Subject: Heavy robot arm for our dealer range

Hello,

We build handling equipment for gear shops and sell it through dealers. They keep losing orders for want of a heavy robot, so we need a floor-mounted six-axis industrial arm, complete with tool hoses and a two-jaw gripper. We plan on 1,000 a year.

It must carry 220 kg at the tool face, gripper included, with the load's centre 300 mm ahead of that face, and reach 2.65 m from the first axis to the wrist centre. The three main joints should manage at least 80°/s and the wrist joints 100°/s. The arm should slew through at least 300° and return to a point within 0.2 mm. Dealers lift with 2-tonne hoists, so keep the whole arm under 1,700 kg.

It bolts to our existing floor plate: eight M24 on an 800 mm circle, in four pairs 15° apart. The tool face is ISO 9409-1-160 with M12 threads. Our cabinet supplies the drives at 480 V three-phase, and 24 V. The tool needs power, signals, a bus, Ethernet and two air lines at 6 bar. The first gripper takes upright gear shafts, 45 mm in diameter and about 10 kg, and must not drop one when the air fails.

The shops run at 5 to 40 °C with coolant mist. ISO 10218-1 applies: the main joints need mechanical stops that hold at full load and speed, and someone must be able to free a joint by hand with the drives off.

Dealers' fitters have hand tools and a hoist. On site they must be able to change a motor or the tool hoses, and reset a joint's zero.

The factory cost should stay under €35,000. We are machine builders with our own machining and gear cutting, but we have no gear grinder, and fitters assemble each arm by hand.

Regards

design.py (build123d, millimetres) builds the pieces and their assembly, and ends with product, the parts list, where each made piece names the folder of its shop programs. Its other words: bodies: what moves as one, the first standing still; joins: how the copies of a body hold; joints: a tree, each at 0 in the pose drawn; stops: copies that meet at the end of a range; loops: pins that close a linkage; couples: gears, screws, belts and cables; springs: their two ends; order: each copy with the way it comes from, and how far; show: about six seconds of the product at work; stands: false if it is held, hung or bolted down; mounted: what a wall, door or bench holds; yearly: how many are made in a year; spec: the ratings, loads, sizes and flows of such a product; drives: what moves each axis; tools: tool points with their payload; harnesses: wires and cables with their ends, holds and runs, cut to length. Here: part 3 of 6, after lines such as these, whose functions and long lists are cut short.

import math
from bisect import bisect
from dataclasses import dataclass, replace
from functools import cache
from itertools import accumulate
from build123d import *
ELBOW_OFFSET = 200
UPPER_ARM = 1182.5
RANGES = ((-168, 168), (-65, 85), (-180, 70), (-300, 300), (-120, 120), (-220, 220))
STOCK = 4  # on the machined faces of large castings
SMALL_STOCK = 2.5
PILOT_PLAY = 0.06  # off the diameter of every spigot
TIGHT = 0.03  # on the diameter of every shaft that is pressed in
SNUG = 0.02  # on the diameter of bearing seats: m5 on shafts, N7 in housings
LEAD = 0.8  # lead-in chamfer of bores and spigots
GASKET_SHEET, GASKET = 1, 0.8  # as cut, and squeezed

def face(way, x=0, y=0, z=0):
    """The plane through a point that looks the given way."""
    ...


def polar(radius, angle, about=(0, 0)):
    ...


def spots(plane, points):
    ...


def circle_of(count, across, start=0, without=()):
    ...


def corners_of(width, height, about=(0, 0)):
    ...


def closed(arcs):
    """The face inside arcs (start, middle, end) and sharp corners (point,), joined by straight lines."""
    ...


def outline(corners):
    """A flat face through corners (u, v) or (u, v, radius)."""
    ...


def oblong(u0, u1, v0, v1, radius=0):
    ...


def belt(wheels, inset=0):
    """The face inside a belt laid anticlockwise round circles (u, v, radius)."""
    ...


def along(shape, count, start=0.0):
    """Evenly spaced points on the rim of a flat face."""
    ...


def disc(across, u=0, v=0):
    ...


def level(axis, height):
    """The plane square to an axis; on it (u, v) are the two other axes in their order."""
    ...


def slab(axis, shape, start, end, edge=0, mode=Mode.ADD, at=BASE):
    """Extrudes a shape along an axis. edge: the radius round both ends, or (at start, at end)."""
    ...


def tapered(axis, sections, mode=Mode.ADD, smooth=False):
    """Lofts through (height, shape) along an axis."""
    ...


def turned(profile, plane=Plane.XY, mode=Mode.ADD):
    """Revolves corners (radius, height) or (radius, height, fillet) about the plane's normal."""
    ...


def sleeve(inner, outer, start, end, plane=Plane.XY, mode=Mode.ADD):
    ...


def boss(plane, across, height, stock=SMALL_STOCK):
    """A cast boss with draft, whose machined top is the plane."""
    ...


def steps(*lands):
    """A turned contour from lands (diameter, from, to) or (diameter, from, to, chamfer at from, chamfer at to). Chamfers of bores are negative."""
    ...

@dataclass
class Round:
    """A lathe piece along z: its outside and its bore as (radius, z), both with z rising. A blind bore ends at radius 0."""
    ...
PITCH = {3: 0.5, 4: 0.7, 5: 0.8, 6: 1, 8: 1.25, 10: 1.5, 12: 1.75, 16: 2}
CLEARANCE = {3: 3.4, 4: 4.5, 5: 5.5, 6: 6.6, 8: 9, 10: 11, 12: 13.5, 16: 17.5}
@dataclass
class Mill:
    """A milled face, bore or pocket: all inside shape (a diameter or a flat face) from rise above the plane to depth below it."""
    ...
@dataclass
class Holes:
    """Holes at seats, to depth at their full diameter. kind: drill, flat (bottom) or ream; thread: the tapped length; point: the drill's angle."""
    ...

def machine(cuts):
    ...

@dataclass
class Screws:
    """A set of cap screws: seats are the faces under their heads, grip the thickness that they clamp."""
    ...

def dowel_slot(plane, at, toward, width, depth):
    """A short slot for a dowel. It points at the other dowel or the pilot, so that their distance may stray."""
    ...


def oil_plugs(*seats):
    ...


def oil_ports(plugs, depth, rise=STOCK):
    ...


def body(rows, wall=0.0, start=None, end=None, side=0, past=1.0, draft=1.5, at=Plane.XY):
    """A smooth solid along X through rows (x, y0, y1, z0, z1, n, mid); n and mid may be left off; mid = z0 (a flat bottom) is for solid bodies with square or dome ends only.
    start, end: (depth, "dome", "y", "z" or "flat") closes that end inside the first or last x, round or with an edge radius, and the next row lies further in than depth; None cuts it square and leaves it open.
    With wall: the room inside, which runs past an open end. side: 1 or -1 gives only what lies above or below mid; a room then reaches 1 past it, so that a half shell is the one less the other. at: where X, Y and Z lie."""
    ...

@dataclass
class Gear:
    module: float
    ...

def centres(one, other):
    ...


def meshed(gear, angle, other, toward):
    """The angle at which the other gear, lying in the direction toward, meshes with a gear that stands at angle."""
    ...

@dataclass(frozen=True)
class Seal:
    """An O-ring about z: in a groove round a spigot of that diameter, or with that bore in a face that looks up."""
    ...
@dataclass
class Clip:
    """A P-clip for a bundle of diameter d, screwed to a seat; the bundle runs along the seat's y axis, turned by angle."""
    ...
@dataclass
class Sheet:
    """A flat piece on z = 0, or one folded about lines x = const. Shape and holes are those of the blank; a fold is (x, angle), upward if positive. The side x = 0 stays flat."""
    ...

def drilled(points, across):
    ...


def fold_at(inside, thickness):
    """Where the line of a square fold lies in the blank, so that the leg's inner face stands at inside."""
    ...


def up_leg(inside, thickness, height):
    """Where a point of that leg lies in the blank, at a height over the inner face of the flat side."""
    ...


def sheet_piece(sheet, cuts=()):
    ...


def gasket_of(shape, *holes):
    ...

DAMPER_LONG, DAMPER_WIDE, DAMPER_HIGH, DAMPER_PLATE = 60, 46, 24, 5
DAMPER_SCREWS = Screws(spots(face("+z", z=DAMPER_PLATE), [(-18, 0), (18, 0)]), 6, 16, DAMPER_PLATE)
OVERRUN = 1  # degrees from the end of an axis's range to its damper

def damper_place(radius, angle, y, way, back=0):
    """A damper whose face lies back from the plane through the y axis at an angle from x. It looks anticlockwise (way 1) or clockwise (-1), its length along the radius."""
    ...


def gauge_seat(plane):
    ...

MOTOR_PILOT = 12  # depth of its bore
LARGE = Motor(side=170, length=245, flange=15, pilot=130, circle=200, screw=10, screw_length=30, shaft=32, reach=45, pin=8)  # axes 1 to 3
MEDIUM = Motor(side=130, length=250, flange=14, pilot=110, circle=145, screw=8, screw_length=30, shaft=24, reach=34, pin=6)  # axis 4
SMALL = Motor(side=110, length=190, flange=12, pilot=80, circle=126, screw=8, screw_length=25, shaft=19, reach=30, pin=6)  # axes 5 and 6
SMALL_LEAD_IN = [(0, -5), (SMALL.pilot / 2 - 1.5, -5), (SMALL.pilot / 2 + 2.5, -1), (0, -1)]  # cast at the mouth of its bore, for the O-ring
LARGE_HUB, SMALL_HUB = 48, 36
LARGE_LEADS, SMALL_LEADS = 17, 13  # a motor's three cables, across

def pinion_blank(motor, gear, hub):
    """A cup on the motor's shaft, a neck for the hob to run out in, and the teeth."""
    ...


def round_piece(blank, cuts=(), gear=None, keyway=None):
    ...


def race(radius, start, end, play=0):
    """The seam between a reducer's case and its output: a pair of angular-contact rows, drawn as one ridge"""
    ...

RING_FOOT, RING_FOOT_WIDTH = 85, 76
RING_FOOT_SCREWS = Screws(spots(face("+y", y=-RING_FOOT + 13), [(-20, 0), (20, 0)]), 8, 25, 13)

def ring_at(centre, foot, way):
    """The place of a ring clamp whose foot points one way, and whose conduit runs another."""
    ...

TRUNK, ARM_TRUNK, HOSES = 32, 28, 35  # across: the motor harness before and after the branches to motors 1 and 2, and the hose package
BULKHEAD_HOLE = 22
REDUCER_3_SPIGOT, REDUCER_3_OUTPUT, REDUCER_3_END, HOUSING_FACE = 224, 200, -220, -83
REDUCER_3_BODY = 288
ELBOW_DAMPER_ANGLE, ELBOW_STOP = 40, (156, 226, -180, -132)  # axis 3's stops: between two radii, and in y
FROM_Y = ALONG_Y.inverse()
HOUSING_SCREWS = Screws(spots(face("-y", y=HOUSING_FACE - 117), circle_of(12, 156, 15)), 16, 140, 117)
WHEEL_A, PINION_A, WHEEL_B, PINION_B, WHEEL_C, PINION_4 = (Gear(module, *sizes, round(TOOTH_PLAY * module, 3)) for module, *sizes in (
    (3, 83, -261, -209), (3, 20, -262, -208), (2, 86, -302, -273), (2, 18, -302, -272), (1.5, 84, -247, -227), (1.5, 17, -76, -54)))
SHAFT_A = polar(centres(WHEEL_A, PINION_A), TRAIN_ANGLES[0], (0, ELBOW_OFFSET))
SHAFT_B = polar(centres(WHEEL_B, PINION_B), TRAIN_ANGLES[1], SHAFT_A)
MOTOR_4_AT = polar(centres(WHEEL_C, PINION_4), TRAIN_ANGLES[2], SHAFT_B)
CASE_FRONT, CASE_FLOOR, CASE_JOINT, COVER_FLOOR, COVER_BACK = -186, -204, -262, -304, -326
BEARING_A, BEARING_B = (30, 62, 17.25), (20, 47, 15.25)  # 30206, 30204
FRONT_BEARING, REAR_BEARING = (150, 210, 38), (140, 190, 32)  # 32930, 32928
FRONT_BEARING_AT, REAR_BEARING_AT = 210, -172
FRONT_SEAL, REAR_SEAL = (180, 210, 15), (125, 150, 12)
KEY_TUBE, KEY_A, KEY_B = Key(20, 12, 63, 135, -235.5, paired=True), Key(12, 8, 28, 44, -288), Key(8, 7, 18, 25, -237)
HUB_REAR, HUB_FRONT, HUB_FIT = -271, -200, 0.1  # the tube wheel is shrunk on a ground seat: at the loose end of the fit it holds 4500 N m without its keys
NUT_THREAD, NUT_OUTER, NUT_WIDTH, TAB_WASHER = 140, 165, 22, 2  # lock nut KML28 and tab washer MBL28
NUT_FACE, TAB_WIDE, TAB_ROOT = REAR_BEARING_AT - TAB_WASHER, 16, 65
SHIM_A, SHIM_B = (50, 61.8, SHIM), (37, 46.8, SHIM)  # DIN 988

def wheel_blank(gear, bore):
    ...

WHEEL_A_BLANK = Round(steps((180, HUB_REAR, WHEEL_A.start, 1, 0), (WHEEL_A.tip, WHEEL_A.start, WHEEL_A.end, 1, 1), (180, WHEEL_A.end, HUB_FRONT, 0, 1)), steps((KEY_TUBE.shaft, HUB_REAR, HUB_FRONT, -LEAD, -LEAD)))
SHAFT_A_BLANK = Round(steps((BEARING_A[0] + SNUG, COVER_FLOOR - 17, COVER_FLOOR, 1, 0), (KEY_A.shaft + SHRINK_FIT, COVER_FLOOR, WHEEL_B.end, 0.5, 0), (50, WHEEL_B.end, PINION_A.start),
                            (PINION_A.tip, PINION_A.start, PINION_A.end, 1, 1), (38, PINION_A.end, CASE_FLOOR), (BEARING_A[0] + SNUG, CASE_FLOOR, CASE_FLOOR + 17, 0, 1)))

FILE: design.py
SHAFT_B_BLANK = Round(steps((BEARING_B[0] + SNUG, COVER_FLOOR - 15, COVER_FLOOR, 1, 0), (27, COVER_FLOOR, PINION_B.start), (PINION_B.tip, PINION_B.start, PINION_B.end, 1, 1), (30, PINION_B.end, WHEEL_C.start),
                            (KEY_B.shaft + TIGHT, WHEEL_C.start, CASE_FLOOR, 0, 0.5), (BEARING_B[0] + SNUG, CASE_FLOOR, CASE_FLOOR + 15, 0, 1)))
WHEEL_B_BLANK, WHEEL_C_BLANK = wheel_blank(WHEEL_B, KEY_A.shaft), wheel_blank(WHEEL_C, KEY_B.shaft)


def make_wheel_a():
    return round_piece(WHEEL_A_BLANK, gear=WHEEL_A, keyway=KEY_TUBE)


def make_shaft_a():
    return round_piece(SHAFT_A_BLANK, KEY_A.seats(), PINION_A)


def make_wheel_b():
    return round_piece(WHEEL_B_BLANK, gear=WHEEL_B, keyway=KEY_A)


def make_shaft_b():
    return round_piece(SHAFT_B_BLANK, KEY_B.seats(), PINION_B)


def make_wheel_c():
    return round_piece(WHEEL_C_BLANK, gear=WHEEL_C, keyway=KEY_B)


def make_pinion_4():
    return round_piece(pinion_blank(MEDIUM, PINION_4, SMALL_HUB), [MEDIUM.pin_hole(SMALL_HUB)], PINION_4)


def make_lock_nut():
    with BuildPart() as nut:
        Round(steps((NUT_OUTER, 0, NUT_WIDTH, 4, 0)), steps((NUT_THREAD, 0, NUT_WIDTH))).turn()
        with PolarLocations(NUT_OUTER / 2, 4):
            Box(10, 12, 3 * NUT_WIDTH, mode=Mode.SUBTRACT)
    return nut.part


def make_tab_washer():
    """Its tongue lies in a slot of the tube, and one tab is bent into the nut; the other tabs aren't drawn"""
    r = NUT_OUTER / 2
    with BuildPart() as washer:
        sleeve(NUT_THREAD + 0.3, 158, 0, TAB_WASHER)
        slab("z", oblong(TAB_ROOT, 75, 0.2 - TAB_WIDE / 2, TAB_WIDE / 2 - 0.2), 0, TAB_WASHER)
        slab("y", outline([(75, 0), (r - 4.5, 0), (r - 4.5, -7), (r - 2.5, -7), (r - 2.5, TAB_WASHER, 2), (75, TAB_WASHER)]), -5.5, 5.5)
    return washer.part


# ---------------------------------------------------------------- arm housing: axis 3 along y through the origin, the upper arm along x
BARREL = face("+x", z=ELBOW_OFFSET)
BARREL_FRONT, HOUSING_DRUM, CHEEK_FACE = 270, 138, -127
GEAR_CASE = [(20, 208, 171), (248, 168, 94), (276, 250, 88)]  # circles (y, z, radius) of its teardrop
MOTOR_3_SEAT = face("+y", y=-40)
MOTOR_3 = MOTOR_3_SEAT.location * Rot(0, 0, 180)
MOTOR_4_SEAT = face("+x", -172, *MOTOR_4_AT)
MOTOR_4 = MOTOR_4_SEAT.location
GEAR_COVER_FLANGE, GEAR_COVER_LAND = 12, 13.5  # the cover bears metal to metal on its land; the gasket lies in a rebate inside that
GEAR_COVER_SCREWS = Screws(spots(face("-x", x=CASE_JOINT - GEAR_COVER_FLANGE), along(belt(GEAR_CASE, 8.5), 14)), 8, 25, GEAR_COVER_FLANGE)
GEAR_COVER_DOWELS = sorted(along(belt(GEAR_CASE, 8.5), 2, 0.5))  # the cover has a slot for the first, and a hole for the one by the countershafts
HOUSING_PLUGS = [oil_plugs(face("-x", -150, -66)), oil_plugs(face("-z", 0, -66, 2 - HOUSING_DRUM))]
GEAR_COVER_PLUGS = oil_plugs(*spots(face("-x", x=COVER_FLOOR - 14), [(20, 318), (60, 100)]))
CLAMP_PLATE, CLAMP_DISC, CLAMP_BAY = 12, 154, 35  # the clamp that grips both bundles behind the tube
CLAMP_EYES, CLAMP_GAP = (21, -21), 0.3  # harness and hoses, from the axis; each half ends short of the middle
CLAMP_HOLES, CLAMP_TURNS = circle_of(4, 138, 45), [Rot(0, 0, turn) for turn in (0, 180)]
CLAMP_CROSS_SCREW = Screws([face("+y", 66, 14)], 5, 25, 14 + CLAMP_GAP)
TUBE_CLAMP = face("+x", COVER_BACK - CLAMP_PLATE / 2, 0, ELBOW_OFFSET).location * Rot(0, 0, 180)
TUBE_CLAMP_SCREWS = Screws(spots(face("-z", z=-CLAMP_PLATE / 2), CLAMP_HOLES), 5, 20, CLAMP_PLATE).at(TUBE_CLAMP)
WRIST_TRUNK, WRIST_HOSES = 18.5, 25
RING_4 = ring_at((310, -130, 330), "-x", "+y")
PLATE_SHEET, PLATE_X, STAY_SHEET = 4, 56, 6
PLATE_SCREWS = Screws(spots(MOTOR_3_SEAT.offset(PLATE_SHEET), [(-48, -110), (-22, -116), (25, -110)]), 8, 20, PLATE_SHEET)
PLATE_SOCKETS = [(y, z) for y in (25, 85, 145) for z in (-235, -160)]
STAY_SCREWS = Screws(spots(face("+x", x=MOTOR_4_SEAT.origin.X + STAY_SHEET), [(132, 90), (160, 90)]), 8, 20, STAY_SHEET)
ELBOW_CLIP = Clip(face("+x", MOTOR_4_SEAT.origin.X + STAY_SHEET, 160, -45), ARM_TRUNK, 90)


@cache
def housing_casting():
    cheek = [(0, 0, HOUSING_DRUM - 3), (205, 165, 45), (190, 225, 40), (-170, 215, 30), (-170, 110, 30)]
    with BuildPart() as housing:
        turned([(0, -200), (138, -200), (124, -150, 60), (105, -95, 60), (105, 95, 60), (124, 175, 60), (124, BARREL_FRONT + STOCK, 6), (0, BARREL_FRONT + STOCK)], BARREL)
        slab("x", belt(GEAR_CASE), CASE_JOINT - STOCK, CASE_FRONT, (0, 14))
        slab("y", belt(cheek), CHEEK_FACE, -48, (30, 12))
        recess = HOUSING_FACE - 4  # round reducer 3
        turned([(0, -140), (REDUCER_3_BODY / 2 + 6, -140), (REDUCER_3_BODY / 2 + 4, recess, 4), (0, recess)], face("+y"), Mode.SUBTRACT)
        slab("y", oblong(-200, 200, -200, 40), -140, recess, mode=Mode.SUBTRACT)
        turned([(0, HOUSING_FACE - 5 - STOCK), (112, HOUSING_FACE - 5 - STOCK), (114, recess), (HOUSING_DRUM, recess), (HOUSING_DRUM, MOTOR_3_SEAT.origin.Y + STOCK), (0, MOTOR_3_SEAT.origin.Y + STOCK)], face("+y"))
        boss(HOUSING_PLUGS[0].seats[0], 30, 20)
        foot = (RING_4 * Pos(0, -RING_FOOT, 0)).position
        slab("x", outline([(foot.Y - 18, foot.Z + 40, 11), (foot.Y - 18, foot.Z - 44, 20), (-105, 215, 11), (-50, 290, 11), (foot.Y + 20, foot.Z + 40, 11)]), foot.X - 26, foot.X + SMALL_STOCK, (10, 0))
        slab("x", oblong(-68, 68, -68, 68, 14), CASE_FLOOR, MOTOR_4_SEAT.origin.X + STOCK, at=Pos(0, *MOTOR_4_AT))
        slab("x", oblong(116, 176, 76, 104, 12), CASE_FLOOR, MOTOR_4_SEAT.origin.X + STOCK)
        for seat, across in ((SHAFT_A, BEARING_A[1]), (SHAFT_B, BEARING_B[1])):
            turned([(0, CASE_FLOOR), (across / 2 + 17, CASE_FLOOR), (across / 2 + 13, -177, 6), (0, -177)], face("+x", 0, *seat))
        faces = [270 + way * (ELBOW_DAMPER_ANGLE + OVERRUN) + end for way, end in zip((-1, 1), RANGES[2])]  # of the lug that axis 3's dampers meet
        lug = [(*polar(ELBOW_STOP[k] + 2 * (1 - k), faces[side]), 8) for k, side in ((0, 0), (0, 1), (1, 1), (1, 0))]
        slab("y", outline(lug), ELBOW_STOP[2], -90, (6, 0))
        front, rear, shoulder = FRONT_BEARING[1] / 2 - STOCK, REAR_BEARING[1] / 2 - STOCK, REAR_BEARING_AT + REAR_BEARING[2] - STOCK
        turned([(0, -210), (rear, -210), (rear, shoulder), (86, shoulder), (86, shoulder + 20), (92, shoulder + 26), (92, 98, 60), (109, 175, 8), (109, 192, 6), (94, 196), (94, FRONT_BEARING_AT + STOCK), (front, FRONT_BEARING_AT + STOCK), (front, 280), (0, 280)], BARREL, Mode.SUBTRACT)
        slab("x", belt(GEAR_CASE, 19), CASE_JOINT - 10, CASE_FLOOR - 2, (0, 3), Mode.SUBTRACT)
        turned([(0, -140), (56, -140), (52, -30), (0, -30)], face("+y"), Mode.SUBTRACT)
    return housing.part


def housing_cuts():
    rim, front, joint, floor = face("-y", y=HOUSING_FACE - 5), BARREL.offset(BARREL_FRONT), face("-x", x=CASE_JOINT), face("-x", x=CASE_FLOOR - 2)
    tube, a, b = spots(floor, [(0, ELBOW_OFFSET), SHAFT_A, SHAFT_B])
    return [
        Mill("reducer 3 rim", rim, 232, rise=STOCK, cored=106), Mill("reducer 3 pilot", rim, REDUCER_3_OUTPUT, 5, cored=106, lead=LEAD), HOUSING_SCREWS.tapped(),
        Mill("motor 3 face", MOTOR_3_SEAT, oblong(-88, 88, -142, 88, 11), rise=STOCK), Mill("motor 3 pilot", MOTOR_3_SEAT, LARGE.pilot, MOTOR_PILOT, cored=104, lead=LEAD),
        LARGE.screws().at(MOTOR_3).tapped(), PLATE_SCREWS.tapped(), *(cut for plug in HOUSING_PLUGS for cut in oil_ports(plug, 100, 24)),
        Mill("barrel face", front, 252, rise=STOCK, cored=FRONT_BEARING[1] - 2 * STOCK), Mill("front bearing seat", front, FRONT_BEARING[1] - 2 * SNUG, BARREL_FRONT - FRONT_BEARING_AT, cored=184, lead=LEAD),
        Mill("ring clamp pad", face("+x", *(RING_4 * Pos(0, -RING_FOOT, 0)).position), oblong(-30, 22, -44, 52, 11), rise=SMALL_STOCK), RING_FOOT_SCREWS.at(RING_4).tapped(),
        Mill("motor 4 face", MOTOR_4_SEAT, oblong(-70, 70, -70, 70, 15), rise=STOCK), Mill("motor 4 pilot", MOTOR_4_SEAT, MEDIUM.pilot, MOTOR_PILOT, lead=LEAD), Mill("pinion hole", MOTOR_4_SEAT.offset(-MOTOR_PILOT), 44, 36 - MOTOR_PILOT),
        Mill("stay pad", face("+x", x=MOTOR_4_SEAT.origin.X), oblong(114, 178, 74, 106, 12), rise=STOCK), MEDIUM.screws().at(MOTOR_4).tapped(), STAY_SCREWS.tapped(),
        Mill("cover face", joint, belt(GEAR_CASE, -2), rise=STOCK, cored=belt(GEAR_CASE, 20)),
        Mill("rear bearing seat", tube, REAR_BEARING[1] - 2 * SNUG, REAR_BEARING_AT + REAR_BEARING[2] - CASE_FLOOR + 2, cored=170, lead=LEAD),
        Mill("shaft A seat", a, BEARING_A[1] - SNUG, BEARING_A[2] + 2, lead=LEAD), Mill("shaft A relief", a.offset(-BEARING_A[2] - 2), SHIM_A[0], 2),
        Mill("shaft B seat", b, BEARING_B[1] - SNUG, BEARING_B[2] + 2, lead=LEAD), Mill("shaft B relief", b.offset(-BEARING_B[2] - 2), SHIM_B[0], 2),
        GEAR_COVER_SCREWS.tapped(), Holes("dowels", spots(joint, GEAR_COVER_DOWELS), 8, 14, "ream"),
        gauge_seat(face("-y", 0, CHEEK_FACE, 175)), gauge_seat(face("+z", BARREL_FRONT - 25, 0, ELBOW_OFFSET + 124))]


def make_arm_housing():
    casting = housing_casting()
    with BuildPart() as housing:
        add(casting)
        machine(housing_cuts())
    return housing.part


@cache
def gear_cover_casting():
    flange = CASE_JOINT - GEAR_COVER_FLANGE - 1
    with BuildPart() as cover:
        tapered("x", [(CASE_JOINT + SMALL_STOCK, belt(GEAR_CASE)), (flange, belt(GEAR_CASE, 0.8))])
        tapered("x", [(flange, belt(GEAR_CASE, 18)), (COVER_FLOOR - 2, belt(GEAR_CASE, 21)), (COVER_FLOOR - 9, belt(GEAR_CASE, 29))])
        tapered("x", [(CASE_JOINT + SMALL_STOCK, belt(GEAR_CASE, 24)), (COVER_FLOOR + 4, belt(GEAR_CASE, 28)), (COVER_FLOOR, belt(GEAR_CASE, 33))], Mode.SUBTRACT)
        for seat, across in zip(spots(face("-x", x=COVER_BACK), [(0, ELBOW_OFFSET), SHAFT_A, SHAFT_B]), (172, BEARING_A[1] + 30, BEARING_B[1] + 28)):
            boss(seat, across, 20)
        for seat in GEAR_COVER_PLUGS.seats:
            boss(seat, 24, 8)
        turned([(0, COVER_BACK - 5), (60, COVER_BACK - 5), (62, COVER_FLOOR + 1), (0, COVER_FLOOR + 1)], BARREL, Mode.SUBTRACT)
    return cover.part


def gear_cover_cuts():
    joint = face("+x", x=CASE_JOINT)
    tube, a, b = spots(face("+x", x=COVER_FLOOR), [(0, ELBOW_OFFSET), SHAFT_A, SHAFT_B])
    return [
        Mill("joint face", joint, belt(GEAR_CASE, -2), rise=SMALL_STOCK, cored=belt(GEAR_CASE, 25)), Mill("gasket rebate", joint, belt(GEAR_CASE, GEAR_COVER_LAND), GASKET, cored=belt(GEAR_CASE, 25)),
        Mill("seal seat", tube, REAR_SEAL[1], REAR_SEAL[2], cored=120, lead=LEAD), Mill("tube bore", tube.offset(-REAR_SEAL[2]), REAR_SEAL[0] + 2, 13, cored=118),
        Mill("shaft A seat", a, BEARING_A[1] - 2 * SNUG, BEARING_A[2] + SHIM_A[2], lead=LEAD), Mill("shaft A relief", a.offset(-BEARING_A[2] - SHIM_A[2]), SHIM_A[0], 1),
        Mill("shaft B seat", b, BEARING_B[1] - 2 * SNUG, BEARING_B[2] + SHIM_B[2], lead=LEAD), Mill("shaft B relief", b.offset(-BEARING_B[2] - SHIM_B[2]), SHIM_B[0], 1),
        Holes("dowel", spots(joint, GEAR_COVER_DOWELS[1:]), 8, GEAR_COVER_FLANGE + 3, "ream"), dowel_slot(joint, *GEAR_COVER_DOWELS, 8 + SNUG, GEAR_COVER_FLANGE + 2),
        Mill("clamp face", face("-x", COVER_BACK, 0, ELBOW_OFFSET), 176, rise=SMALL_STOCK, cored=118), GEAR_COVER_SCREWS.sunk(1, 14), GEAR_COVER_SCREWS.clear(),
        Holes("M5", TUBE_CLAMP_SCREWS.tapped().seats, 5, 15, thread=13, pitch=PITCH[5]),  # they end on the air side of the rear seal
        GEAR_COVER_PLUGS.sunk(SMALL_STOCK, 26), GEAR_COVER_PLUGS.tapped(through=True)]


def make_gear_cover():
    casting = gear_cover_casting()
    with BuildPart() as cover:
        add(casting)
        machine(gear_cover_cuts())
    return cover.part


def gear_gasket():
    return gasket_of(belt(GEAR_CASE, GEAR_COVER_LAND + 0.3), belt(GEAR_CASE, 20))


def make_gear_gasket():
    return sheet_piece(gear_gasket())


def tube_clamp():
    """Half of the clamp. Two cross screws draw the halves shut on a rubber bush round each bundle."""
    r, bay, seat = CLAMP_DISC / 2, CLAMP_BAY / 2, CLAMP_CROSS_SCREW.seats[0].origin
    notch, rim = seat.X - 7, lambda across: math.sqrt(r * r - across * across)
    ear = [(Vector(x, y),) for x, y in ((rim(seat.Y), CLAMP_GAP), (rim(seat.Y), seat.Y), (notch, seat.Y))]
    bays = [(Vector(x - bay, CLAMP_GAP), Vector(x, bay), Vector(x + bay, CLAMP_GAP)) for x in CLAMP_EYES[::-1]]
    return Sheet(CLAMP_PLATE, closed([*ear, (Vector(notch, rim(notch)), Vector(0, r), Vector(-r, CLAMP_GAP)), *bays]))

def tube_clamp_cuts():
    own, other = (CLAMP_CROSS_SCREW.at(Pos(0, 0, CLAMP_PLATE / 2) * turn) for turn in CLAMP_TURNS)
    return [Holes("holes for M5", spots(face("+z", z=CLAMP_PLATE), CLAMP_HOLES[:2]), CLEARANCE[5], CLAMP_PLATE + 1), own.clear(), other.tapped()]


@cache
def make_tube_clamp():
    return sheet_piece(tube_clamp(), tube_clamp_cuts())


PLATE_PLACE = MOTOR_3_SEAT.location  # the blank's y is down


def connector_bracket():
    leg = lambda y: up_leg(PLATE_X, PLATE_SHEET, y - MOTOR_3_SEAT.origin.Y - PLATE_SHEET)
    shape = outline([(-66, 94, 8), (leg(190), 94, 10), (leg(190), 200, 20), (leg(165), 284, 20), (20, 284, 20), (-88, 232, 20)])
    holes = [*drilled([(x, -z) for x, z in PLATE_SCREWS.points()], 9), *drilled([(leg(y), -z) for y, z in PLATE_SOCKETS], BULKHEAD_HOLE + 0.4)]
    return Sheet(PLATE_SHEET, shape, holes, [(fold_at(PLATE_X, PLATE_SHEET), 90)])


STAY_PLACE = level("x", MOTOR_4_SEAT.origin.X).location


def harness_stay():
    return Sheet(STAY_SHEET, outline([(120, 102, 6), (120, 60, 20), (142, -92, 8), (174, -92, 8), (174, 102, 6)]), drilled(STAY_SCREWS.points(), 9))


def harness_stay_cuts():
    return [ELBOW_CLIP.screw.at(STAY_PLACE.inverse()).tapped()]


def make_harness_stay():
    return sheet_piece(harness_stay(), harness_stay_cuts())


def make_connector_bracket():
    return sheet_piece(connector_bracket())


# ---------------------------------------------------------------- arm tube, drawn along z, which is the upper arm's x; its x is the arm's y
ALONG_X = face("+x").location
TUBE_D, TUBE_BORE, TUBE_NECK_BORE, TUBE_REAR = 180, 156, 92, -320
WRIST_JOINT, WRIST_FLANGE, TUBE_FLANGE, SCREW_FACE = 660, 240, 26, 192
WRIST_SCREWS = Screws(spots(face("-x", x=WRIST_JOINT - TUBE_FLANGE), circle_of(12, 212, without=(0, 6))), 12, 50, TUBE_FLANGE)
WRIST_DOWELS = [(107, 0), (-103, 0)]  # at unlike radii, so that the wrist goes on one way only; the tube has a hole for the first and a slot for the second
COLLAR, COLLAR_FACE = 240, BARREL_FRONT + 2  # it shields the front seal
RING_5 = ring_at((590, 190, 0), "-y", "+x")
# An acetal liner keeps both bundles off the bore that turns round them, and an acetal guard keeps the hoses off the window's edge
LINER_SEAT, LINER_SEAT_LONG, LINER_BORE, LINER_FRONT = 90, 40, 80, 260
TUBE_LINER = Round(steps((100, TUBE_REAR - 2, TUBE_REAR), (LINER_SEAT + 0.1, TUBE_REAR, TUBE_REAR + LINER_SEAT_LONG - 5), (LINER_SEAT - 1, TUBE_REAR + LINER_SEAT_LONG - 1, LINER_FRONT, 0, 1)),
                   steps((LINER_BORE, TUBE_REAR - 2, LINER_FRONT, -2, -2)))
WINDOW_SEAT, WINDOW_LONG, WINDOW_WIDE, WINDOW_GUARD = face("+y", 415, TUBE_D / 2), 160, 72, 3
WINDOW_FLANGE, WINDOW_SKIRT = (200, 82), 26
WINDOW_SCREWS = Screws(spots(face("+z", z=WINDOW_GUARD), [(-90, 0), (90, 0)]), 5, 12, WINDOW_GUARD)
TUBE_COVER_SEAT = face("-y", 520, -94)
TUBE_COVER_SCREWS = Screws(spots(TUBE_COVER_SEAT.offset(3), corners_of(124, 40)), 5, 12, 3)
TUBE_CLIP = Clip(face("-y", 535, -4, -15), WRIST_TRUNK, -90)
TUBE_SEATS = steps((REAR_SEAL[0], TUBE_REAR, HUB_REAR - 1, 2, 0), (KEY_TUBE.shaft + HUB_FIT, HUB_REAR - 1, HUB_FRONT, 1, 0), (NUT_THREAD, HUB_FRONT, NUT_FACE - 4, 1, 0), (NUT_THREAD - 3, NUT_FACE - 4, NUT_FACE + 1),
                   (REAR_BEARING[0], NUT_FACE + 1, REAR_BEARING_AT + 40), (144, REAR_BEARING_AT + 40, FRONT_BEARING_AT - 4, 2, 0),
                   (FRONT_BEARING[0] + 2 * SNUG, FRONT_BEARING_AT - 4, FRONT_BEARING_AT + FRONT_BEARING[2], 2, 0), (168, FRONT_BEARING_AT + FRONT_BEARING[2], 252), (FRONT_SEAL[0], 252, COLLAR_FACE, 2, 0)) + [(COLLAR / 2 + 1, COLLAR_FACE)]


def hose_window(inset=0):
    reach = (WINDOW_LONG - WINDOW_WIDE) / 2
    return belt([(-reach, 0, WINDOW_WIDE / 2), (reach, 0, WINDOW_WIDE / 2)], inset)


@cache
def tube_casting():
    r, s, back = TUBE_D / 2, SMALL_STOCK, WRIST_JOINT - TUBE_FLANGE - 2
    lengthwise = ALONG_X.inverse()
    with BuildPart() as tube:
        turned([(0, TUBE_REAR), (70, TUBE_REAR), (72 + s, -200), (72 + s, 195), (75 + s, 203), (75 + s, 245), (r + s, 245), (r + s, COLLAR_FACE - s),
                (COLLAR / 2, COLLAR_FACE - s), (COLLAR / 2, COLLAR_FACE + 7, 4), (r + s, COLLAR_FACE + 13, 24), (r + 2, back, 4),
                (WRIST_FLANGE / 2, back, 4), (WRIST_FLANGE / 2, WRIST_JOINT + s), (0, WRIST_JOINT + s)])
        slab("y", oblong(RING_5.position.X - 20, RING_5.position.X + 20, -40, 40, 10), 70, RING_5.position.Y - RING_FOOT + s, at=lengthwise)
        slab("y", oblong(-72, 72, -34, 34, 14), TUBE_COVER_SEAT.origin.Y - s, -70, at=lengthwise * Pos(TUBE_COVER_SEAT.origin.X, 0, 0))
        neck, seat = TUBE_NECK_BORE / 2, TUBE_REAR + LINER_SEAT_LONG
        turned([(0, TUBE_REAR - 5), (LINER_SEAT / 2 - s, TUBE_REAR - 5), (LINER_SEAT / 2 - s, seat - 6), (neck, seat - 2), (neck, -190), (59, -130), (59, 255, 20),
                (TUBE_BORE / 2, 300, 20), (TUBE_BORE / 2, WRIST_JOINT + 10), (0, WRIST_JOINT + 10)], mode=Mode.SUBTRACT)
        slab("z", hose_window(), -50, 30, mode=Mode.SUBTRACT, at=lengthwise * WINDOW_SEAT.location)
        slab("y", oblong(-52, 52, -25, 25, 14), -120, -40, mode=Mode.SUBTRACT, at=lengthwise * Pos(TUBE_COVER_SEAT.origin.X, 0, 0))
        x, y, z = TUBE_CLIP.seat.origin
        slab("y", belt([(x, z, 8), (x, z + 24, 10)]), y - s, 80, at=lengthwise)  # a rib carries the harness clip
    return tube.part


def tube_cuts():
    lengthwise = ALONG_X.inverse()
    front, screws = face("+z", z=WRIST_JOINT), WRIST_SCREWS.at(lengthwise)
    return [Mill("flange face", front, WRIST_FLANGE + 4, rise=SMALL_STOCK, cored=TUBE_BORE), Mill("wrist pilot", front, WRIST_PILOT, 7, cored=TUBE_BORE, lead=LEAD),
            screws.clear_from_behind(), Holes("dowel", spots(front, WRIST_DOWELS[:1]), 8, 14, "ream"), dowel_slot(front, *WRIST_DOWELS[::-1], 8 + SNUG, 14), gauge_seat(face("+y", 0, TUBE_D / 2 + SMALL_STOCK, 325)),
            Mill("liner seat", face("-z", z=TUBE_REAR), LINER_SEAT, LINER_SEAT_LONG, cored=LINER_SEAT - 2 * SMALL_STOCK, lead=LEAD),
            Mill("tab slot", face("+x", NUT_THREAD / 2), oblong(-TAB_WIDE / 2, TAB_WIDE / 2, HUB_REAR - 10, REAR_BEARING_AT + 8, 7), NUT_THREAD / 2 - TAB_ROOT + 0.2, 5),
            Mill("guard pad", face("+x", WINDOW_SEAT.origin.Y, 0, WINDOW_SEAT.origin.X), oblong(-44, 44, -104, 104, 14), rise=SMALL_STOCK + 1), replace(WINDOW_SCREWS.at(lengthwise * WINDOW_SEAT.location).tapped(), depth=17, thread=15),
            Mill("ring clamp pad", face("+x", RING_5.position.Y - RING_FOOT, 0, RING_5.position.X), oblong(-43, 43, -23, 23, 11), rise=SMALL_STOCK), RING_FOOT_SCREWS.at(lengthwise * RING_5).tapped(), *KEY_TUBE.seats(7),
            Mill("cover pad", face("-x", TUBE_COVER_SEAT.origin.Y, 0, TUBE_COVER_SEAT.origin.X), oblong(-36, 36, -74, 74, 14), rise=SMALL_STOCK),
            TUBE_COVER_SCREWS.at(lengthwise).tapped(), Mill("clip pad", face("-x", *(lengthwise * TUBE_CLIP.seat.location).position), oblong(-9, 36, -13, 13, 11), rise=SMALL_STOCK), TUBE_CLIP.screw.at(lengthwise).tapped()]


def make_arm_tube():
    casting = tube_casting()
    with BuildPart() as tube:
        add(casting)
        turned([(0, TUBE_REAR - 10), (0, TUBE_REAR), *TUBE_SEATS, (TUBE_SEATS[-1][0], TUBE_REAR - 10)], mode=Mode.SUBTRACT)
        sleeve(SCREW_FACE, WRIST_FLANGE + 4, WRIST_JOINT - TUBE_FLANGE - 3, WRIST_JOINT - TUBE_FLANGE, mode=Mode.SUBTRACT)
        machine(tube_cuts())
    return tube.part


def make_tube_liner():
    return round_piece(TUBE_LINER)


def make_window_guard():
    """A flange on z = 0, and a skirt that reaches down through the window."""
    wall, skirt, (long, wide) = WINDOW_GUARD, WINDOW_SKIRT, WINDOW_FLANGE
    flange = lambda inset: oblong(inset - long / 2, long / 2 - inset, inset - wide / 2, wide / 2 - inset, 30 - inset)
    with BuildPart() as guard:
        tapered("z", [(0, flange(0)), (wall, flange(0.1))])
        tapered("z", [(-skirt, hose_window(2.2)), (0, hose_window(1.5))])
        tapered("z", [(-skirt, hose_window(2.2 + wall)), (wall, hose_window(1.4 + wall))], Mode.SUBTRACT)
        fillet(guard.faces().filter_by(Plane.XY).sort_by(Axis.Z)[1].inner_wires()[0].edges(), wall / 2)
        fillet(guard.faces().sort_by(Axis.Z)[-1].inner_wires()[0].edges(), 1.5 * wall)
        fillet(guard.faces().sort_by(Axis.Z)[0].inner_wires()[0].edges(), 1)
        machine([WINDOW_SCREWS.clear()])
    return guard.part


def tube_cover():
    return Sheet(3, oblong(-71, 71, -33, 33, 13), drilled(corners_of(124, 40), 5.5))


def make_tube_cover():
    return sheet_piece(tube_cover())


# ---------------------------------------------------------------- wrist body, in the upper arm's coordinates
WRIST_PILOT, WRIST_WALL = 176, 11
FORK_GAP, FORK_ROOT = 100, 916
GEAR_SIDE, CABLE_SIDE = -145, 150  # the two cover faces
WRIST_ROWS = [(WRIST_JOINT + 20, -116, 116, -116, 116, 2, 0), (730, -126, 128, -108, 108, 2.5, 0), (800, -137, 142, -98, 98, 4, 0), (900, -139, 144, -100, 100, 6, 0), (1010, -136, 140, -96, 96, 6, 0)]
GEAR_FORK = [(UPPER_ARM, 0, 137), (814, 50, 42), (814, -50, 42)]
CABLE_FORK = [(UPPER_ARM, 0, 108), (755, 52, 42), (755, -52, 42)]
WRIST_AXIS = face("+y", UPPER_ARM)
PINION_5, IDLER, WHEEL_5 = Gear(2, 26, -68, -50), Gear(2, 64, -167, -151), Gear(2, 65, -167, -151)
IDLERS_X = (UPPER_ARM - centres(WHEEL_5, IDLER), UPPER_ARM - centres(WHEEL_5, IDLER) - centres(IDLER, IDLER))
MOTOR_5_SEAT = face("+y", IDLERS_X[1] - centres(IDLER, PINION_5), -100)
MOTOR_5 = MOTOR_5_SEAT.location * Rot(0, 0, 180)
TURN_IDLERS = (meshed(WHEEL_5, 0, IDLER, 180), meshed(IDLER, meshed(WHEEL_5, 0, IDLER, 180), IDLER, 180))
TURN_5 = meshed(IDLER, TURN_IDLERS[1], PINION_5, 180)
IDLER_BEARING, IDLER_BEARING_AT = (20, 42, 12), -163  # 6004
IDLER_SPIGOT, IDLER_SOCKET, IDLER_WASHER = 16, 11, (6.4, 25, 2)
# An idler's bearing stands between a shoulder and a circlip DIN 472 42 x 1.75
CIRCLIP_THICK, CIRCLIP_WIDE, CIRCLIP_LUG, CIRCLIP_GAP, CIRCLIP_HOLE = 1.75, 4.1, 5.9, 7.1, 2.5
CIRCLIP_GROOVE, CIRCLIP_SLOT, CIRCLIP_PLAY = 44.5, 1.85, 0.1
CIRCLIP_AT = IDLER_BEARING_AT - CIRCLIP_PLAY - CIRCLIP_SLOT
IDLER_GROOVE = (CIRCLIP_GROOVE, CIRCLIP_AT, CIRCLIP_AT + CIRCLIP_SLOT)
IDLER_HUB, IDLER_MOUTH, IDLER_BACK = 54, IDLER.start - 2.5, IDLER.end + 2.5
IDLER_BLANK = Round(steps((IDLER_HUB, IDLER_MOUTH, IDLER.start, 0.5, 0), (IDLER.tip, IDLER.start, IDLER.end, 0.8, 0.8), (IDLER_HUB, IDLER.end, IDLER_BACK, 0, 0.5)),
                    steps((IDLER_BEARING[1] - SNUG, IDLER_MOUTH, IDLER.end, -0.5, 0), (37, IDLER.end, IDLER_BACK)))
IDLER_PIN = Round(steps((IDLER_BEARING[0], IDLER_BEARING_AT + 0.3, IDLER.end, 0.8, 0), (26, IDLER.end, GEAR_SIDE), (IDLER_SPIGOT - PILOT_PLAY, GEAR_SIDE, GEAR_SIDE + IDLER_SOCKET - 1, 0, 1)))
IDLER_SCREW = Screws([face("-z", z=IDLER_BEARING_AT - IDLER_WASHER[2])], 6, 45, GEAR_SIDE + IDLER_SOCKET - IDLER_BEARING_AT + IDLER_WASHER[2])
# The wheel slips onto a spigot of the reducer's input and is screwed to its flange: the screws hold 140 N m, against 65 at the peak
INPUT_5_SPIGOT, INPUT_5_FLANGE, INPUT_5_BACK, WHEEL_5_WEB = 22, 54, -139, -163
WHEEL_5_SCREWS = Screws(spots(face("-z", z=WHEEL_5_WEB), circle_of(4, 42, 45)), 6, 20, WHEEL_5.end - WHEEL_5_WEB)
WHEEL_5_BLANK = Round(steps((WHEEL_5.tip, WHEEL_5.start, WHEEL_5.end, 0.8, 0.8)), steps((70, WHEEL_5.start, WHEEL_5_WEB, -0.5, 0), (INPUT_5_SPIGOT, WHEEL_5_WEB, WHEEL_5.end, 0, -LEAD)))
REDUCER_5_FLANGE, REDUCER_5_SPIGOT, REDUCER_5_OUTPUT, REDUCER_5_SEAT, REDUCER_5_END, TILT_FACE = 226, 186, 160, -124, -146, -85
REDUCER_5_SCREWS = Screws(spots(face("-y", UPPER_ARM, REDUCER_5_SEAT - 13), circle_of(16, 207, 11.25)), 8, 25, 13)
TILT_SCREWS = Screws(spots(face("-y", y=TILT_FACE - 50), circle_of(10, 124, 18)), 10, 65, 50)
CASE_5_SEAL, OUTPUT_5_SEAL = Seal(REDUCER_5_SPIGOT, REDUCER_5_SEAT + 10), Seal(142, TILT_FACE, in_face=True)
SUPPORT_BEARING, SUPPORT_AT, SUPPORT_FLOAT = (100, 125, 13), 104, 0.5  # 61820: tight on the journal, free to slide in the fork
WRIST_COVER_SCREWS = Screws(spots(face("-y", y=GEAR_SIDE - 10), along(belt(GEAR_FORK, 11), 22, 0.5)), 6, 20, 10)
WRIST_COVER_SEAT = 16  # across the spot faces in its sloping rim
CABLE_COVER_SCREWS = Screws(spots(face("+y", y=CABLE_SIDE + 6), along(belt(CABLE_FORK, 8), 10, 0.5)), 6, 16, 6)
WRIST_COVER_PLUGS = oil_plugs(*spots(face("-y", y=GEAR_SIDE - 37), [(985, 52), (985, -52)]))
WRIST_STOP, TILT_BARREL = 140, 190  # axis 5's dampers meet the tilting housing's barrel, so far from the axis
WRIST_DAMPERS = [Pos(UPPER_ARM, 0, 0) * damper_place(WRIST_STOP, side * (RANGES[4][1] + OVERRUN), 0, -side, TILT_BARREL / 2) * Rot(0, 0, 90) for side in (1, -1)]
WRIST_GLAND, WRIST_GLAND_HOLE, WRIST_BULKHEAD = face("-x", WRIST_JOINT + 2, 32, 6), CLAMP_BAY, CLAMP_PLATE  # a wall shuts the motors' room off from the open tube
CHANNEL_FLOOR = 117
SHIELD_SEAT = face("+y", 914, CHANNEL_FLOOR)
SHIELD_SCREWS = Screws(spots(SHIELD_SEAT.offset(2), [(0, -50), (0, 50)]), 6, 12, 2)
WRIST_CLIP = Clip(face("+y", 948, CHANNEL_FLOOR + 10, 16), SMALL_LEADS, -90)


@cache
def wrist_casting():
    outer, room = body(WRIST_ROWS), body(WRIST_ROWS[:3], WRIST_WALL)
    room = (room & Solid.make_box(94, 198, 300, Plane((WRIST_JOINT + 38, -98, -150)))).solid()
    motor = MOTOR_5_SEAT.origin.X
    with BuildPart() as wrist:
        add(outer)
        turned([(0, WRIST_JOINT - 6 - SMALL_STOCK), (WRIST_PILOT / 2 + SMALL_STOCK, WRIST_JOINT - 6 - SMALL_STOCK), (WRIST_PILOT / 2 + SMALL_STOCK, WRIST_JOINT - SMALL_STOCK),
                (WRIST_FLANGE / 2, WRIST_JOINT - SMALL_STOCK), (WRIST_FLANGE / 2, WRIST_JOINT + 36, 10), (100, WRIST_JOINT + 60), (0, WRIST_JOINT + 60)], face("+x"))
        slab("y", belt(GEAR_FORK), GEAR_SIDE - SMALL_STOCK, -FORK_GAP - 1, (0, 10))
        slab("y", belt(CABLE_FORK), FORK_GAP, CABLE_SIDE + SMALL_STOCK, (10, 0))
        slab("z", outline([(FORK_ROOT, -FORK_GAP - 1, 85), (1400, -FORK_GAP - 1), (1400, FORK_GAP), (FORK_ROOT, FORK_GAP, 85)]), -150, 150, mode=Mode.SUBTRACT)
        add(room, mode=Mode.SUBTRACT)
        sleeve(0, TUBE_BORE - 6, WRIST_JOINT - 20, WRIST_GLAND.origin.X, face("+x"), Mode.SUBTRACT)
        sleeve(0, TUBE_BORE - 6, WRIST_GLAND.origin.X + WRIST_BULKHEAD, WRIST_JOINT + 50, face("+x"), Mode.SUBTRACT)
        nose, tail = ((WRIST_DAMPERS[0] * Pos(0, side * (DAMPER_WIDE / 2 + 4), 0)).position for side in (1, -1))
        head = [(nose.X, nose.Z, 6), (tail.X, tail.Z, 4), (tail.X - 14, tail.Z - 9, 4), (tail.X - 22, 44, 6)]
        slab("y", outline([*head, *((x, -z, r) for x, z, r in head[::-1])]), -DAMPER_LONG / 2 - 1, DAMPER_LONG / 2 + 1)  # it carries the dampers, on a web from the fork's root
        slab("y", oblong(FORK_ROOT - 4, tail.X - 10, -42, 42), -11, 11)
        slab("y", oblong(motor - 78, motor + 64, -64, 64, 14), MOTOR_5_SEAT.origin.Y - 2, 160, mode=Mode.SUBTRACT)
        turned(SMALL_LEAD_IN, MOTOR_5_SEAT, Mode.SUBTRACT)
        slab("y", oblong(motor - 95, motor, -54, 54, 14), 60, 160, mode=Mode.SUBTRACT)  # the cables' way into the channel
        slab("y", belt(CABLE_FORK, 16), CHANNEL_FLOOR, 160, (4, 0), Mode.SUBTRACT)
        slab("y", belt(GEAR_FORK, 21), -160, REDUCER_5_SEAT - SMALL_STOCK, (0, 2), Mode.SUBTRACT)
        sleeve(0, REDUCER_5_SPIGOT - 2 * SMALL_STOCK, -160, 0, WRIST_AXIS, Mode.SUBTRACT)
        sleeve(0, 112, 0, 160, WRIST_AXIS, Mode.SUBTRACT)
        for x in IDLERS_X:
            boss(face("-y", x, GEAR_SIDE), 27, 22)
        for seat in SMALL.screws().at(MOTOR_5).tapped().seats:
            boss(seat, 22, 4)
        boss(WRIST_CLIP.seat, 22, 12, 0)
    return wrist.part


def wrist_cuts():
    gear_side, seat, support = face("-y", y=GEAR_SIDE), face("-y", UPPER_ARM, REDUCER_5_SEAT), WRIST_AXIS.offset(CHANNEL_FLOOR)
    motor, idlers = SMALL.screws().at(MOTOR_5).tapped(), spots(gear_side, [(x, 0) for x in IDLERS_X])
    return [
        Mill("gear cover face", gear_side, belt(GEAR_FORK, -2), rise=SMALL_STOCK, cored=belt(GEAR_FORK, 22)),
        Mill("reducer 5 face", seat, REDUCER_5_FLANGE + 2, rise=SMALL_STOCK, cored=REDUCER_5_SPIGOT - 2 * SMALL_STOCK), Mill("reducer 5 pilot", seat, REDUCER_5_SPIGOT, 25, cored=REDUCER_5_SPIGOT - 2 * SMALL_STOCK, lead=LEAD),
        Mill("motor 5 pilot", face("-y", MOTOR_5_SEAT.origin.X, REDUCER_5_SEAT - SMALL_STOCK), SMALL.pilot, 26),
        *(Mill("idler boss", s, 34, rise=SMALL_STOCK) for s in idlers),
        *(Mill("idler pin socket", s, IDLER_SPIGOT, IDLER_SOCKET, lead=0.5) for s in idlers), IDLER_SCREW.at(*(face("+y", x).location for x in IDLERS_X)).tapped(),
        REDUCER_5_SCREWS.tapped(), WRIST_COVER_SCREWS.tapped(),
        Mill("cable cover face", face("+y", y=CABLE_SIDE), belt(CABLE_FORK, -2), rise=SMALL_STOCK, cored=belt(CABLE_FORK, 17)),
        Mill("support bearing seat", support, SUPPORT_BEARING[1], CHANNEL_FLOOR - SUPPORT_AT + SUPPORT_FLOAT, cored=112, lead=LEAD), Mill("journal hole", WRIST_AXIS.offset(SUPPORT_AT - SUPPORT_FLOAT), 118, 5, cored=112),
        Holes("motor 5 pads", motor.seats, 26, 0, "flat", SMALL_STOCK), motor, CABLE_COVER_SCREWS.tapped(), SHIELD_SCREWS.tapped(), *WRIST_CLIP.cuts(),
        DAMPER_SCREWS.at(*WRIST_DAMPERS).tapped(), gauge_seat(face("+z", UPPER_ARM, -118, GEAR_FORK[0][2])),
        Mill("spigot face", face("-x", x=WRIST_JOINT - 6), WRIST_PILOT + 8, rise=SMALL_STOCK, cored=TUBE_BORE - 8),
        Mill("flange face", face("-x", x=WRIST_JOINT), Face(disc(WRIST_FLANGE + 4).outer_wire(), [disc(WRIST_PILOT - 4 * PILOT_PLAY).outer_wire()]), rise=6), WRIST_SCREWS.tapped(),
        Holes("dowels", spots(face("-x", x=WRIST_JOINT), WRIST_DOWELS), 8, 14, "ream"), Mill("gland hole", WRIST_GLAND, WRIST_GLAND_HOLE, WRIST_BULKHEAD + 1)]


def make_wrist_body():
    casting = wrist_casting()
    with BuildPart() as wrist:
        add(casting)
        machine(wrist_cuts())
    return wrist.part


@cache
def wrist_cover_casting():
    with BuildPart() as cover:
        tapered("y", [(GEAR_SIDE + SMALL_STOCK, belt(GEAR_FORK)), (GEAR_SIDE - 16, belt(GEAR_FORK, 1)), (GEAR_SIDE - 38, belt(GEAR_FORK, 27))])
        fillet(cover.edges().filter_by_position(Axis.Y, GEAR_SIDE - 38.1, GEAR_SIDE - 37.9), 30)
        fillet(cover.edges().filter_by_position(Axis.Y, GEAR_SIDE - 16.1, GEAR_SIDE - 15.9), 12)
        turned([(0, GEAR_SIDE - 42), (55, GEAR_SIDE - 42, 3), (62, GEAR_SIDE - 36), (0, GEAR_SIDE - 36)], WRIST_AXIS)
        tapered("y", [(GEAR_SIDE + SMALL_STOCK, belt(GEAR_FORK, 23)), (GEAR_SIDE - 24, belt(GEAR_FORK, 25)), (GEAR_SIDE - 29, belt(GEAR_FORK, 32))], Mode.SUBTRACT)
    return cover.part


def wrist_cover_cuts():
    outside = face("-y", y=GEAR_SIDE - 38)
    screws = WRIST_COVER_SCREWS.points()
    gaps = [(math.atan2(a[1], a[0] - UPPER_ARM) + math.atan2(b[1], b[0] - UPPER_ARM)) / 2 for a, b in zip(screws, screws[1:] + screws[:1]) if min(a[0], b[0]) > UPPER_ARM]
    between = math.degrees(min(gaps, key=lambda angle: abs(angle - 1)))
    jacking = Screws(spots(face("-y", y=GEAR_SIDE - 10), [polar(GEAR_FORK[0][2] - 11, between, (UPPER_ARM, 0))]), 6, 3, 0)  # takes a handle that lifts the cover
    return [Mill("joint face", face("+y", y=GEAR_SIDE - GASKET), belt(GEAR_FORK, -2), rise=SMALL_STOCK + GASKET, cored=belt(GEAR_FORK, 24)), WRIST_COVER_SCREWS.sunk(24, WRIST_COVER_SEAT), WRIST_COVER_SCREWS.clear(),
            WRIST_COVER_PLUGS.sunk(1, 20), WRIST_COVER_PLUGS.tapped(), Holes("locating hole", spots(outside, [(1041, 0)]), 8, 5, "flat"), Holes("locating holes", spots(outside, [(1084, -37), (1084, 37)]), 6, 5, "flat"),
            jacking.sunk(24, WRIST_COVER_SEAT), jacking.tapped()]


def make_wrist_cover():
    casting = wrist_cover_casting()
    with BuildPart() as cover:
        add(casting)
        machine(wrist_cover_cuts())
    return cover.part


def wrist_gasket():
    return gasket_of(belt(GEAR_FORK, 0.5), belt(GEAR_FORK, 21), *drilled(WRIST_COVER_SCREWS.points(), 6.6))


def make_wrist_gasket():
    return sheet_piece(wrist_gasket())


@cache
def cable_cover_casting():
    with BuildPart() as cover:
        tapered("y", [(CABLE_SIDE - SMALL_STOCK, belt(CABLE_FORK)), (CABLE_SIDE + 9, belt(CABLE_FORK, 0.6)), (CABLE_SIDE + 30, belt(CABLE_FORK, 22))])
        fillet(cover.edges().filter_by_position(Axis.Y, CABLE_SIDE + 29.9, CABLE_SIDE + 30.1), 20)
        tapered("y", [(CABLE_SIDE - SMALL_STOCK, belt(CABLE_FORK, 17)), (CABLE_SIDE + 16, belt(CABLE_FORK, 18.5)), (CABLE_SIDE + 25, belt(CABLE_FORK, 28))], Mode.SUBTRACT)
    return cover.part


def cable_cover_cuts():
    return [Mill("joint face", face("-y", y=CABLE_SIDE + GASKET), belt(CABLE_FORK, -2), rise=SMALL_STOCK + GASKET, cored=belt(CABLE_FORK, 18)), CABLE_COVER_SCREWS.sunk(18), CABLE_COVER_SCREWS.clear()]


def make_cable_cover():
    casting = cable_cover_casting()
    with BuildPart() as cover:
        add(casting)
        machine(cable_cover_cuts())
    return cover.part


def cable_gasket():
    return gasket_of(belt(CABLE_FORK, 0.5), belt(CABLE_FORK, 16), *drilled(CABLE_COVER_SCREWS.points(), 6.6))


def make_cable_gasket():
    return sheet_piece(cable_gasket())


def heat_shield():
    """It lies between motor 5 and the cables of motor 6"""
    return Sheet(2, oblong(-115, 12, -60, 60, 8), drilled([(0, -50), (0, 50)], 6.6))


def make_heat_shield():
    return sheet_piece(heat_shield())


def make_pinion_5():
    return round_piece(pinion_blank(SMALL, PINION_5, SMALL_HUB), [SMALL.pin_hole(SMALL_HUB)], PINION_5)


@cache
def make_idler():
    with BuildPart() as idler:
        IDLER_BLANK.turn()
        sleeve(0, *IDLER_GROOVE, mode=Mode.SUBTRACT)
        IDLER.hob()
    return idler.part


@cache
def make_circlip():
    """As it lies in its groove, on z = 0. It thins toward its lugs, which stand at -y."""
    r = CIRCLIP_GROOVE / 2
    reach, across = r - CIRCLIP_LUG + CIRCLIP_HOLE, CIRCLIP_GAP / 2 + CIRCLIP_HOLE
    turn = math.asin(across / reach)
    with BuildPart() as circlip:
        with BuildSketch() as flat:
            Circle(r + CIRCLIP_WIDE)
            with Locations((0, -0.2 * CIRCLIP_WIDE)):
                Circle(r - 0.8 * CIRCLIP_WIDE, mode=Mode.SUBTRACT)
            with Locations(Rot(0, 0, math.degrees(turn)) * Pos(-CIRCLIP_GAP / 4, -r)):
                Rectangle(2 * CIRCLIP_HOLE + CIRCLIP_GAP / 2, 2 * CIRCLIP_LUG)
            mirror(about=Plane.YZ)
            Circle(r, mode=Mode.INTERSECT)
            Rectangle(CIRCLIP_GAP, 2 * r, align=(Align.CENTER, Align.MAX), mode=Mode.SUBTRACT)
            fillet(flat.vertices(), 0.2 * CIRCLIP_WIDE)
            with Locations(*[(side * across, -reach * math.cos(turn)) for side in (-1, 1)]):
                Circle(CIRCLIP_HOLE / 2, mode=Mode.SUBTRACT)
        extrude(amount=CIRCLIP_THICK)
    return circlip.part


@cache
def make_idler_pin():
    return round_piece(IDLER_PIN, [IDLER_SCREW.clear(IDLER_WASHER[2])])


def make_wheel_5():
    return round_piece(WHEEL_5_BLANK, [WHEEL_5_SCREWS.clear()], WHEEL_5)


def make_reducer_5_case():
    screws = REDUCER_5_SCREWS.at(WRIST_AXIS.location.inverse())
    with BuildPart() as case:
        Round(steps((REDUCER_5_FLANGE, REDUCER_5_END, REDUCER_5_SEAT, 1, 0), (REDUCER_5_SPIGOT - PILOT_PLAY, REDUCER_5_SEAT, -FORK_GAP, 0, 1)), race(REDUCER_5_OUTPUT / 2, REDUCER_5_END, -FORK_GAP, 0.03)).turn()
        CASE_5_SEAL.groove()
        machine([screws.sunk(9), screws.clear()])
    return case.part


def make_reducer_5_output():
    r, screws = REDUCER_5_OUTPUT / 2, TILT_SCREWS.at(FROM_Y)
    with BuildPart() as output:
        bore = [*steps((INPUT_5_FLANGE + 2, REDUCER_5_END, INPUT_5_BACK + 1)), *race(15, INPUT_5_BACK + 1, -FORK_GAP, 0.05), (0, -FORK_GAP)]
        Round([*race(r, REDUCER_5_END, -FORK_GAP, -0.03)[:-1], (r - 0.03, TILT_FACE - 1), (r - 1, TILT_FACE)], bore).turn()
        OUTPUT_5_SEAL.groove()
        machine([screws.sunk(11), screws.clear()])
    return output.part


def make_reducer_5_input():
    with BuildPart() as shaft:
        flanged = steps((INPUT_5_SPIGOT - 0.03, WHEEL_5_WEB + 1, WHEEL_5.end, LEAD, 0), (INPUT_5_FLANGE, WHEEL_5.end, INPUT_5_BACK))
        Round([*flanged, (15, INPUT_5_BACK), *race(15, INPUT_5_BACK + 1, -FORK_GAP)[1:-1], (15, -FORK_GAP - 1)]).turn()
        machine([WHEEL_5_SCREWS.tapped()])
    return shaft.part


# ---------------------------------------------------------------- tilting housing: the wrist centre at the origin, axis 6 along x
TILT_HALF, TILT_REAR, TILT_FRONT = 96, -86, 128
MOTOR_6_SEAT = face("-x", x=80)
MOTOR_6 = MOTOR_6_SEAT.location
REDUCER_6_FLANGE, REDUCER_6_SPIGOT, REDUCER_6_OUTPUT, REDUCER_6_REAR, REDUCER_6_FRONT, OUTLET_FACE = 190, 148, 130, 108, 190, 200
REDUCER_6_SCREWS = Screws(spots(face("+x", x=TILT_FRONT + 30), circle_of(12, 171, 15)), 8, 45, 30)
OUTLET_SCREWS = Screws(spots(face("+x", x=OUTLET_FACE + 12), circle_of(16, 84, 11.25)), 8, 25, 12)
OUTLET_DOWEL, OUTLET_DOWELS = 12, [polar(54, 90), polar(54, 247.5)]  # in radial slots of the flange, which its pilot centres: they clock it one way only, and bear 3600 N m should the screws' 2400 N m slip
CASE_6_SEAL = Seal(REDUCER_6_SPIGOT, TILT_FRONT - 12)
JOURNAL = Round(steps((SUPPORT_BEARING[0] + SNUG, TILT_HALF - 4, SUPPORT_AT + SUPPORT_BEARING[2], 1, 0), (107, SUPPORT_AT + SUPPORT_BEARING[2], 121, 0, 1)), steps((64, TILT_HALF - 4, 121, -2, -3)))
JOURNAL_SCREWS = Screws(spots(face("+y", y=114), [polar(42, a) for a in (0, 55, 110, -55, -110)]), 6, 35, 114 - TILT_HALF + 4)
MOTOR_6_COVER = (-76, 94, -76, 76)  # y and z
MOTOR_6_COVER_SCREWS = Screws(spots(face("-x", x=TILT_REAR - 4), corners_of(116, 141, (9, 0))), 5, 12, 4 + GASKET)
TILT_PLUGS = [oil_plugs(face(way, 102, 0, side * (TILT_HALF - 3))) for way, side in (("+z", 1), ("-z", -1))]


@cache
def tilt_casting():
    s = SMALL_STOCK
    with BuildPart() as tilt:
        turned([(0, 10), (78, 10), (TILT_BARREL / 2, 70, 40), (TILT_BARREL / 2, TILT_FRONT + s), (0, TILT_FRONT + s)], face("+x"))
        turned([(0, -TILT_HALF), (88, -TILT_HALF, 3), (88, TILT_HALF, 14), (0, TILT_HALF)], face("+y"))
        slab("x", oblong(*MOTOR_6_COVER, 22), TILT_REAR - s, 20)
        slab("x", oblong(-59, 59, -59, 59, 12), TILT_REAR - 10, MOTOR_6_SEAT.origin.X + 2, mode=Mode.SUBTRACT)
        turned(SMALL_LEAD_IN, MOTOR_6_SEAT, Mode.SUBTRACT)
        slab("x", oblong(40, 84, -30, 30, 8), TILT_REAR - 10, 0, mode=Mode.SUBTRACT)
        sleeve(0, 64, 40, 110, face("+y"), Mode.SUBTRACT)
        turned([(0, 70), (SMALL.pilot / 2 - s, 70), (SMALL.pilot / 2 - s, 99), (REDUCER_6_SPIGOT / 2 - s, 99, 3), (REDUCER_6_SPIGOT / 2 - s, 140), (0, 140)], face("+x"), Mode.SUBTRACT)
        turned([(0, -100), (REDUCER_5_OUTPUT / 2 - s, -100), (REDUCER_5_OUTPUT / 2 - s, TILT_FACE - s), (46, TILT_FACE - s), (42, -70, 4), (0, -70)], face("+y"), Mode.SUBTRACT)
        for seat in SMALL.screws().at(MOTOR_6).tapped().seats:
            boss(seat, 20, 4)
            boss(face("+x", REDUCER_6_REAR - 3.5, seat.origin.Y, seat.origin.Z), 20, 8, 0)  # keeps the tapped hole 6 from the oil
    return tilt.part


def axis_6_gauge_seat(x, radius):
    return gauge_seat(Plane(Rot(30, 0, 0) * face("-y", x, -radius).location))


def tilt_cuts():
    front, motor = face("+x", x=TILT_FRONT), SMALL.screws().at(MOTOR_6).tapped()
    y0, y1, z0, z1 = MOTOR_6_COVER
    return [
        Mill("reducer 6 face", front, 2 * TILT_HALF + 2, rise=SMALL_STOCK, cored=140), Mill("reducer 6 pilot", front, REDUCER_6_SPIGOT, TILT_FRONT - REDUCER_6_REAR + 2, cored=140, lead=LEAD),
        Mill("motor 6 pilot", face("+x", x=99), SMALL.pilot, 18, cored=72), REDUCER_6_SCREWS.tapped(),
        Mill("cover face", face("-x", x=TILT_REAR + GASKET), oblong(-TILT_HALF - 4, y1 + 6, z0 - 2, z1 + 2, 20), rise=SMALL_STOCK + GASKET, cored=oblong(-56, 56, -56, 56, 12)),
        Holes("motor 6 pads", motor.seats, 24, 0, "flat", SMALL_STOCK), motor, MOTOR_6_COVER_SCREWS.tapped(),
        Mill("reducer 5 pilot", face("-y", y=-TILT_HALF), REDUCER_5_OUTPUT, TILT_HALF + TILT_FACE, cored=86, lead=LEAD), TILT_SCREWS.tapped(),
        Mill("journal pilot", face("+y", y=TILT_HALF), SUPPORT_BEARING[0] + 3 * PILOT_PLAY, 4, cored=62, lead=LEAD), JOURNAL_SCREWS.tapped(),
        *(cut for plug in TILT_PLUGS for cut in oil_ports(plug, 26, 2)), gauge_seat(face("+z", 0, -50, 88)), axis_6_gauge_seat(100, TILT_BARREL / 2)]


def make_tilt_housing():
    casting = tilt_casting()
    with BuildPart() as tilt:
        add(casting)
        machine(tilt_cuts())
    return tilt.part


def journal_cuts():
    screws = JOURNAL_SCREWS.at(FROM_Y)
    return [screws.sunk(7, 11), screws.clear()]


def make_journal():
    return round_piece(JOURNAL, journal_cuts())


def make_motor_6_cover():
    y0, y1, z0, z1 = MOTOR_6_COVER
    cup = lambda inset: oblong(y0 + 11 + inset, y1 - 6 - inset, z0 + 11 + inset, z1 - 11 - inset, 20 - inset)
    back = MOTOR_6_SEAT.origin.X - SMALL.length - 7
    with BuildPart() as cover:
        tapered("x", [(TILT_REAR - 1, cup(0)), (back, cup(1.2))])
        fillet(cover.edges().group_by(Axis.X)[0], 5)
        tapered("x", [(TILT_REAR, oblong(y0, y1, z0, z1, 22)), (TILT_REAR - 4, oblong(y0 + 0.2, y1 - 0.2, z0 + 0.2, z1 - 0.2, 21.8))])
        tapered("x", [(TILT_REAR, cup(3.5)), (back + 5, cup(4.6)), (back + 3.5, cup(6))], Mode.SUBTRACT)
        machine([MOTOR_6_COVER_SCREWS.clear()])
    return cover.part


def motor_6_gasket():
    return gasket_of(oblong(*MOTOR_6_COVER, 22), oblong(-61, 85, -61, 61, 16), *drilled(MOTOR_6_COVER_SCREWS.points(), 5.5))
